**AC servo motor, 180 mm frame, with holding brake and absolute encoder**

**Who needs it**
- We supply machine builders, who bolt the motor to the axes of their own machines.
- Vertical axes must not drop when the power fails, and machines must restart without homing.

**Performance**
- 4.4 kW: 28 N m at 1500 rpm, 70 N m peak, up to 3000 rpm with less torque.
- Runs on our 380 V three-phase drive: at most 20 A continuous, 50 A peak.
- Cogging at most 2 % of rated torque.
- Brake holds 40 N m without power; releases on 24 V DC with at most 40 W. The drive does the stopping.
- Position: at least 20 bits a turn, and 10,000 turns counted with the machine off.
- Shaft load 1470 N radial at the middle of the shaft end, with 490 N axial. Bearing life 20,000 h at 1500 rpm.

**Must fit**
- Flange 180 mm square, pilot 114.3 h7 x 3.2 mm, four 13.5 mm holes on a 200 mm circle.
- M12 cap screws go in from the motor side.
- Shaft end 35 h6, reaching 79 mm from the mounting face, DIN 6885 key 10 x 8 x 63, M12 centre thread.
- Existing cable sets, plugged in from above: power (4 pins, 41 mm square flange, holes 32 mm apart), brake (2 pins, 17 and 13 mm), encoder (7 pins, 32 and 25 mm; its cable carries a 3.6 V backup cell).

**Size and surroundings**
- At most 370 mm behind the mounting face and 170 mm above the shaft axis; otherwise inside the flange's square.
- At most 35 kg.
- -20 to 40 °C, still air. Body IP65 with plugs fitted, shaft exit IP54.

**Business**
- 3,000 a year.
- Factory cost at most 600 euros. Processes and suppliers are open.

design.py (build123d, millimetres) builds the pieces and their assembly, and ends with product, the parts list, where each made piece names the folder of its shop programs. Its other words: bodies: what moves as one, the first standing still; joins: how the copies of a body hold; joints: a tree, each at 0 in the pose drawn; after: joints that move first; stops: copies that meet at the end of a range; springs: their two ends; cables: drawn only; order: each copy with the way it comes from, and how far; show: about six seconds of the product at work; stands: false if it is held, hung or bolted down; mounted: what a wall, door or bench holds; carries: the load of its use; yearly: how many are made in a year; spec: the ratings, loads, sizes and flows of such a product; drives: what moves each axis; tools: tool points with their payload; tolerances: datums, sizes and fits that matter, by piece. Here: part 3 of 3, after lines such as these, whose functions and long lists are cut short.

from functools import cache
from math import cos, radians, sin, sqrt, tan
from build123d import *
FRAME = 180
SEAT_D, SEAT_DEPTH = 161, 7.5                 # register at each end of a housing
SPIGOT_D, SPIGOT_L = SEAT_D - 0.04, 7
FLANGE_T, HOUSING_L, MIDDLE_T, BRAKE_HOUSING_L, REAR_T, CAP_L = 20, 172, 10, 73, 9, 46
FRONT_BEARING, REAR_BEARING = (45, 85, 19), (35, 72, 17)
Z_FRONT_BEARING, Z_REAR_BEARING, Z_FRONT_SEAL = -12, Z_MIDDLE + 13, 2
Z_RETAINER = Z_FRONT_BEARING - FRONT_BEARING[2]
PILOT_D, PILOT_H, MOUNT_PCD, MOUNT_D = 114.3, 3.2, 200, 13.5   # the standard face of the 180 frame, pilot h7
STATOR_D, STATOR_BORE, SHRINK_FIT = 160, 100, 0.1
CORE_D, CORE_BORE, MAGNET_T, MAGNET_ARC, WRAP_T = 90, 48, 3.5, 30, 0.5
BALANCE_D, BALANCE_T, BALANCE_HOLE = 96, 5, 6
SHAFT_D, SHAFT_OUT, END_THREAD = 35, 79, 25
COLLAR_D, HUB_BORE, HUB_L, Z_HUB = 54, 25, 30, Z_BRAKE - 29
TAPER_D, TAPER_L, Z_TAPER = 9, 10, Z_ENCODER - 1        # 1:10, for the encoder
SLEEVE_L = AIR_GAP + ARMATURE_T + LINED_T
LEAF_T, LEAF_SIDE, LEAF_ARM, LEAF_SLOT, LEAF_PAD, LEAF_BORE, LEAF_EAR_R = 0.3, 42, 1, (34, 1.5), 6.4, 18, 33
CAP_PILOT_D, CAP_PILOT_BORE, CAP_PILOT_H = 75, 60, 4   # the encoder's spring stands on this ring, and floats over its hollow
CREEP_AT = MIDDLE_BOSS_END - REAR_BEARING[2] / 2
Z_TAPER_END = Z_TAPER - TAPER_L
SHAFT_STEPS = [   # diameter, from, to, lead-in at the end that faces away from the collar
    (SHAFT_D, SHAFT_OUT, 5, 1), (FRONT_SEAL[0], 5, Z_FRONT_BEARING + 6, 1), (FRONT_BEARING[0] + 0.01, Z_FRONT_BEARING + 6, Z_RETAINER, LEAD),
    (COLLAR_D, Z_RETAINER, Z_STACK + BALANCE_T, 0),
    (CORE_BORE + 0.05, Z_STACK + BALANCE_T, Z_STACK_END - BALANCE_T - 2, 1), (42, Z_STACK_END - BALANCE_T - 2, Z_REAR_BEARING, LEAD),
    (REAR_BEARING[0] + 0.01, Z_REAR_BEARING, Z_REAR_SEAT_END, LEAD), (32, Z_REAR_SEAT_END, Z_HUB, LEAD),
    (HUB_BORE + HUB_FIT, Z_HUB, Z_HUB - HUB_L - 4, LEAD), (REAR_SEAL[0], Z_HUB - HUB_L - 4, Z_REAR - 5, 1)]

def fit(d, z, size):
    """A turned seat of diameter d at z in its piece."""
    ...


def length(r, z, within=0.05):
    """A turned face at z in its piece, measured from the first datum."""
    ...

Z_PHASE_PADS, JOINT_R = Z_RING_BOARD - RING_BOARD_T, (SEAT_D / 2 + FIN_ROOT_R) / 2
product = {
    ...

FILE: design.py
    # The lengths from the fixed bearing to the encoder's spring and to its taper add up to 0.5 either way; the spring takes that, and has 1.9 of room
    "tolerances": {
        "Front flange": {"general": "ISO 2768-mK", "datums": [[0, 70, 0], [PILOT_D / 2, 0, PILOT_H / 2]], "features": [
            fit(PILOT_D, PILOT_H / 2, "h7"), fit(SPIGOT_D, -FLANGE_T - 5.5, "h7"), fit(FRONT_BEARING[1], Z_FRONT_BEARING - 9, "JS7"),
            length(JOINT_R, -FLANGE_T), length(FRONT_BEARING[1] / 2 - 2, Z_FRONT_BEARING)]},
        "Middle plate": {"datums": [[JOINT_R, 0, 0], [SPIGOT_D / 2, 0, 5.5]], "features": [
            fit(SPIGOT_D, 5.5, "h7"), fit(SPIGOT_D, -MIDDLE_T - 5.5, "h7"), fit(REAR_BEARING[1], CREEP_AT + 4, "H6"), length(JOINT_R, -MIDDLE_T)]},
        "Rear plate": {"datums": [[JOINT_R, 0, 0], [SPIGOT_D / 2, 0, 5.5]], "features": [fit(SPIGOT_D, 5.5, "h7"), length(LEAF_EAR_R + 3, -REAR_T - CAP_PILOT_H)]},
        "Stator housing": {"datums": [[JOINT_R, 0, 0], [SEAT_D / 2, 0, -4]], "features": [
            fit(SEAT_D, -4, "H7"), fit(STATOR_D, -HOUSING_L / 2, "H7"), fit(SEAT_D, 4 - HOUSING_L, "H7"), length(JOINT_R, -HOUSING_L)]},
        "Brake housing": {"datums": [[JOINT_R, 0, 0], [SEAT_D / 2, 0, -4]], "features": [
            fit(SEAT_D, -4, "H7"), fit(SEAT_D, 4 - BRAKE_HOUSING_L, "H7"), length(JOINT_R, -BRAKE_HOUSING_L)]},
        "Shaft": {"datums": [[COLLAR_D / 2 - 2, 0, Z_RETAINER], [FRONT_BEARING[0] / 2, 0, Z_RETAINER + 9]], "features": [
            fit(SHAFT_D, SHAFT_OUT / 2, "h6"), *[fit(SHAFT_STEPS[k][0], SHAFT_STEPS[k][1] - 10, "js6") for k in (2, 4, 6, 8)],   # k6 under the bearings, s6 under the brake hub
            length(TAPER_D / 2 - 1.2, Z_TAPER_END, 0.1)]},   # the taper is ground to a ring gauge, within 0.05 of this end, and runs true within 0.01
        "Brake hub": {"features": [{"at": [-HUB_BORE / 2, 0, -HUB_L / 2], "size": "H7"}]},
        "Balance plate": {"features": [fit(CORE_BORE, -BALANCE_T / 2, "H7")]},
        "Brake sleeve": {"datums": [[4, 0, 0]], "features": [{"at": [4, 0, -SLEEVE_L], "place": 0.03}]},   # keeps the air gap within 0.2 and 0.4
    },
    "stands": False,
    "mounted": ["Front flange-1"],
    "spec": {
        "grams": 30000,
        "size": [410, FRAME, 240], "volts": 380, "watts": 4400, "rpm": 3000, "celsius": [-20, 40],
        "ip": 65,   # the body with its plugs on; the shaft's exit is IP54
        "mates": [["Front flange-1", f"PCD {MOUNT_PCD}"], ["Shaft-1", "M12"]],
        "loads": [{"joint": "shaft", "newton_metres": 70}],
    },
}
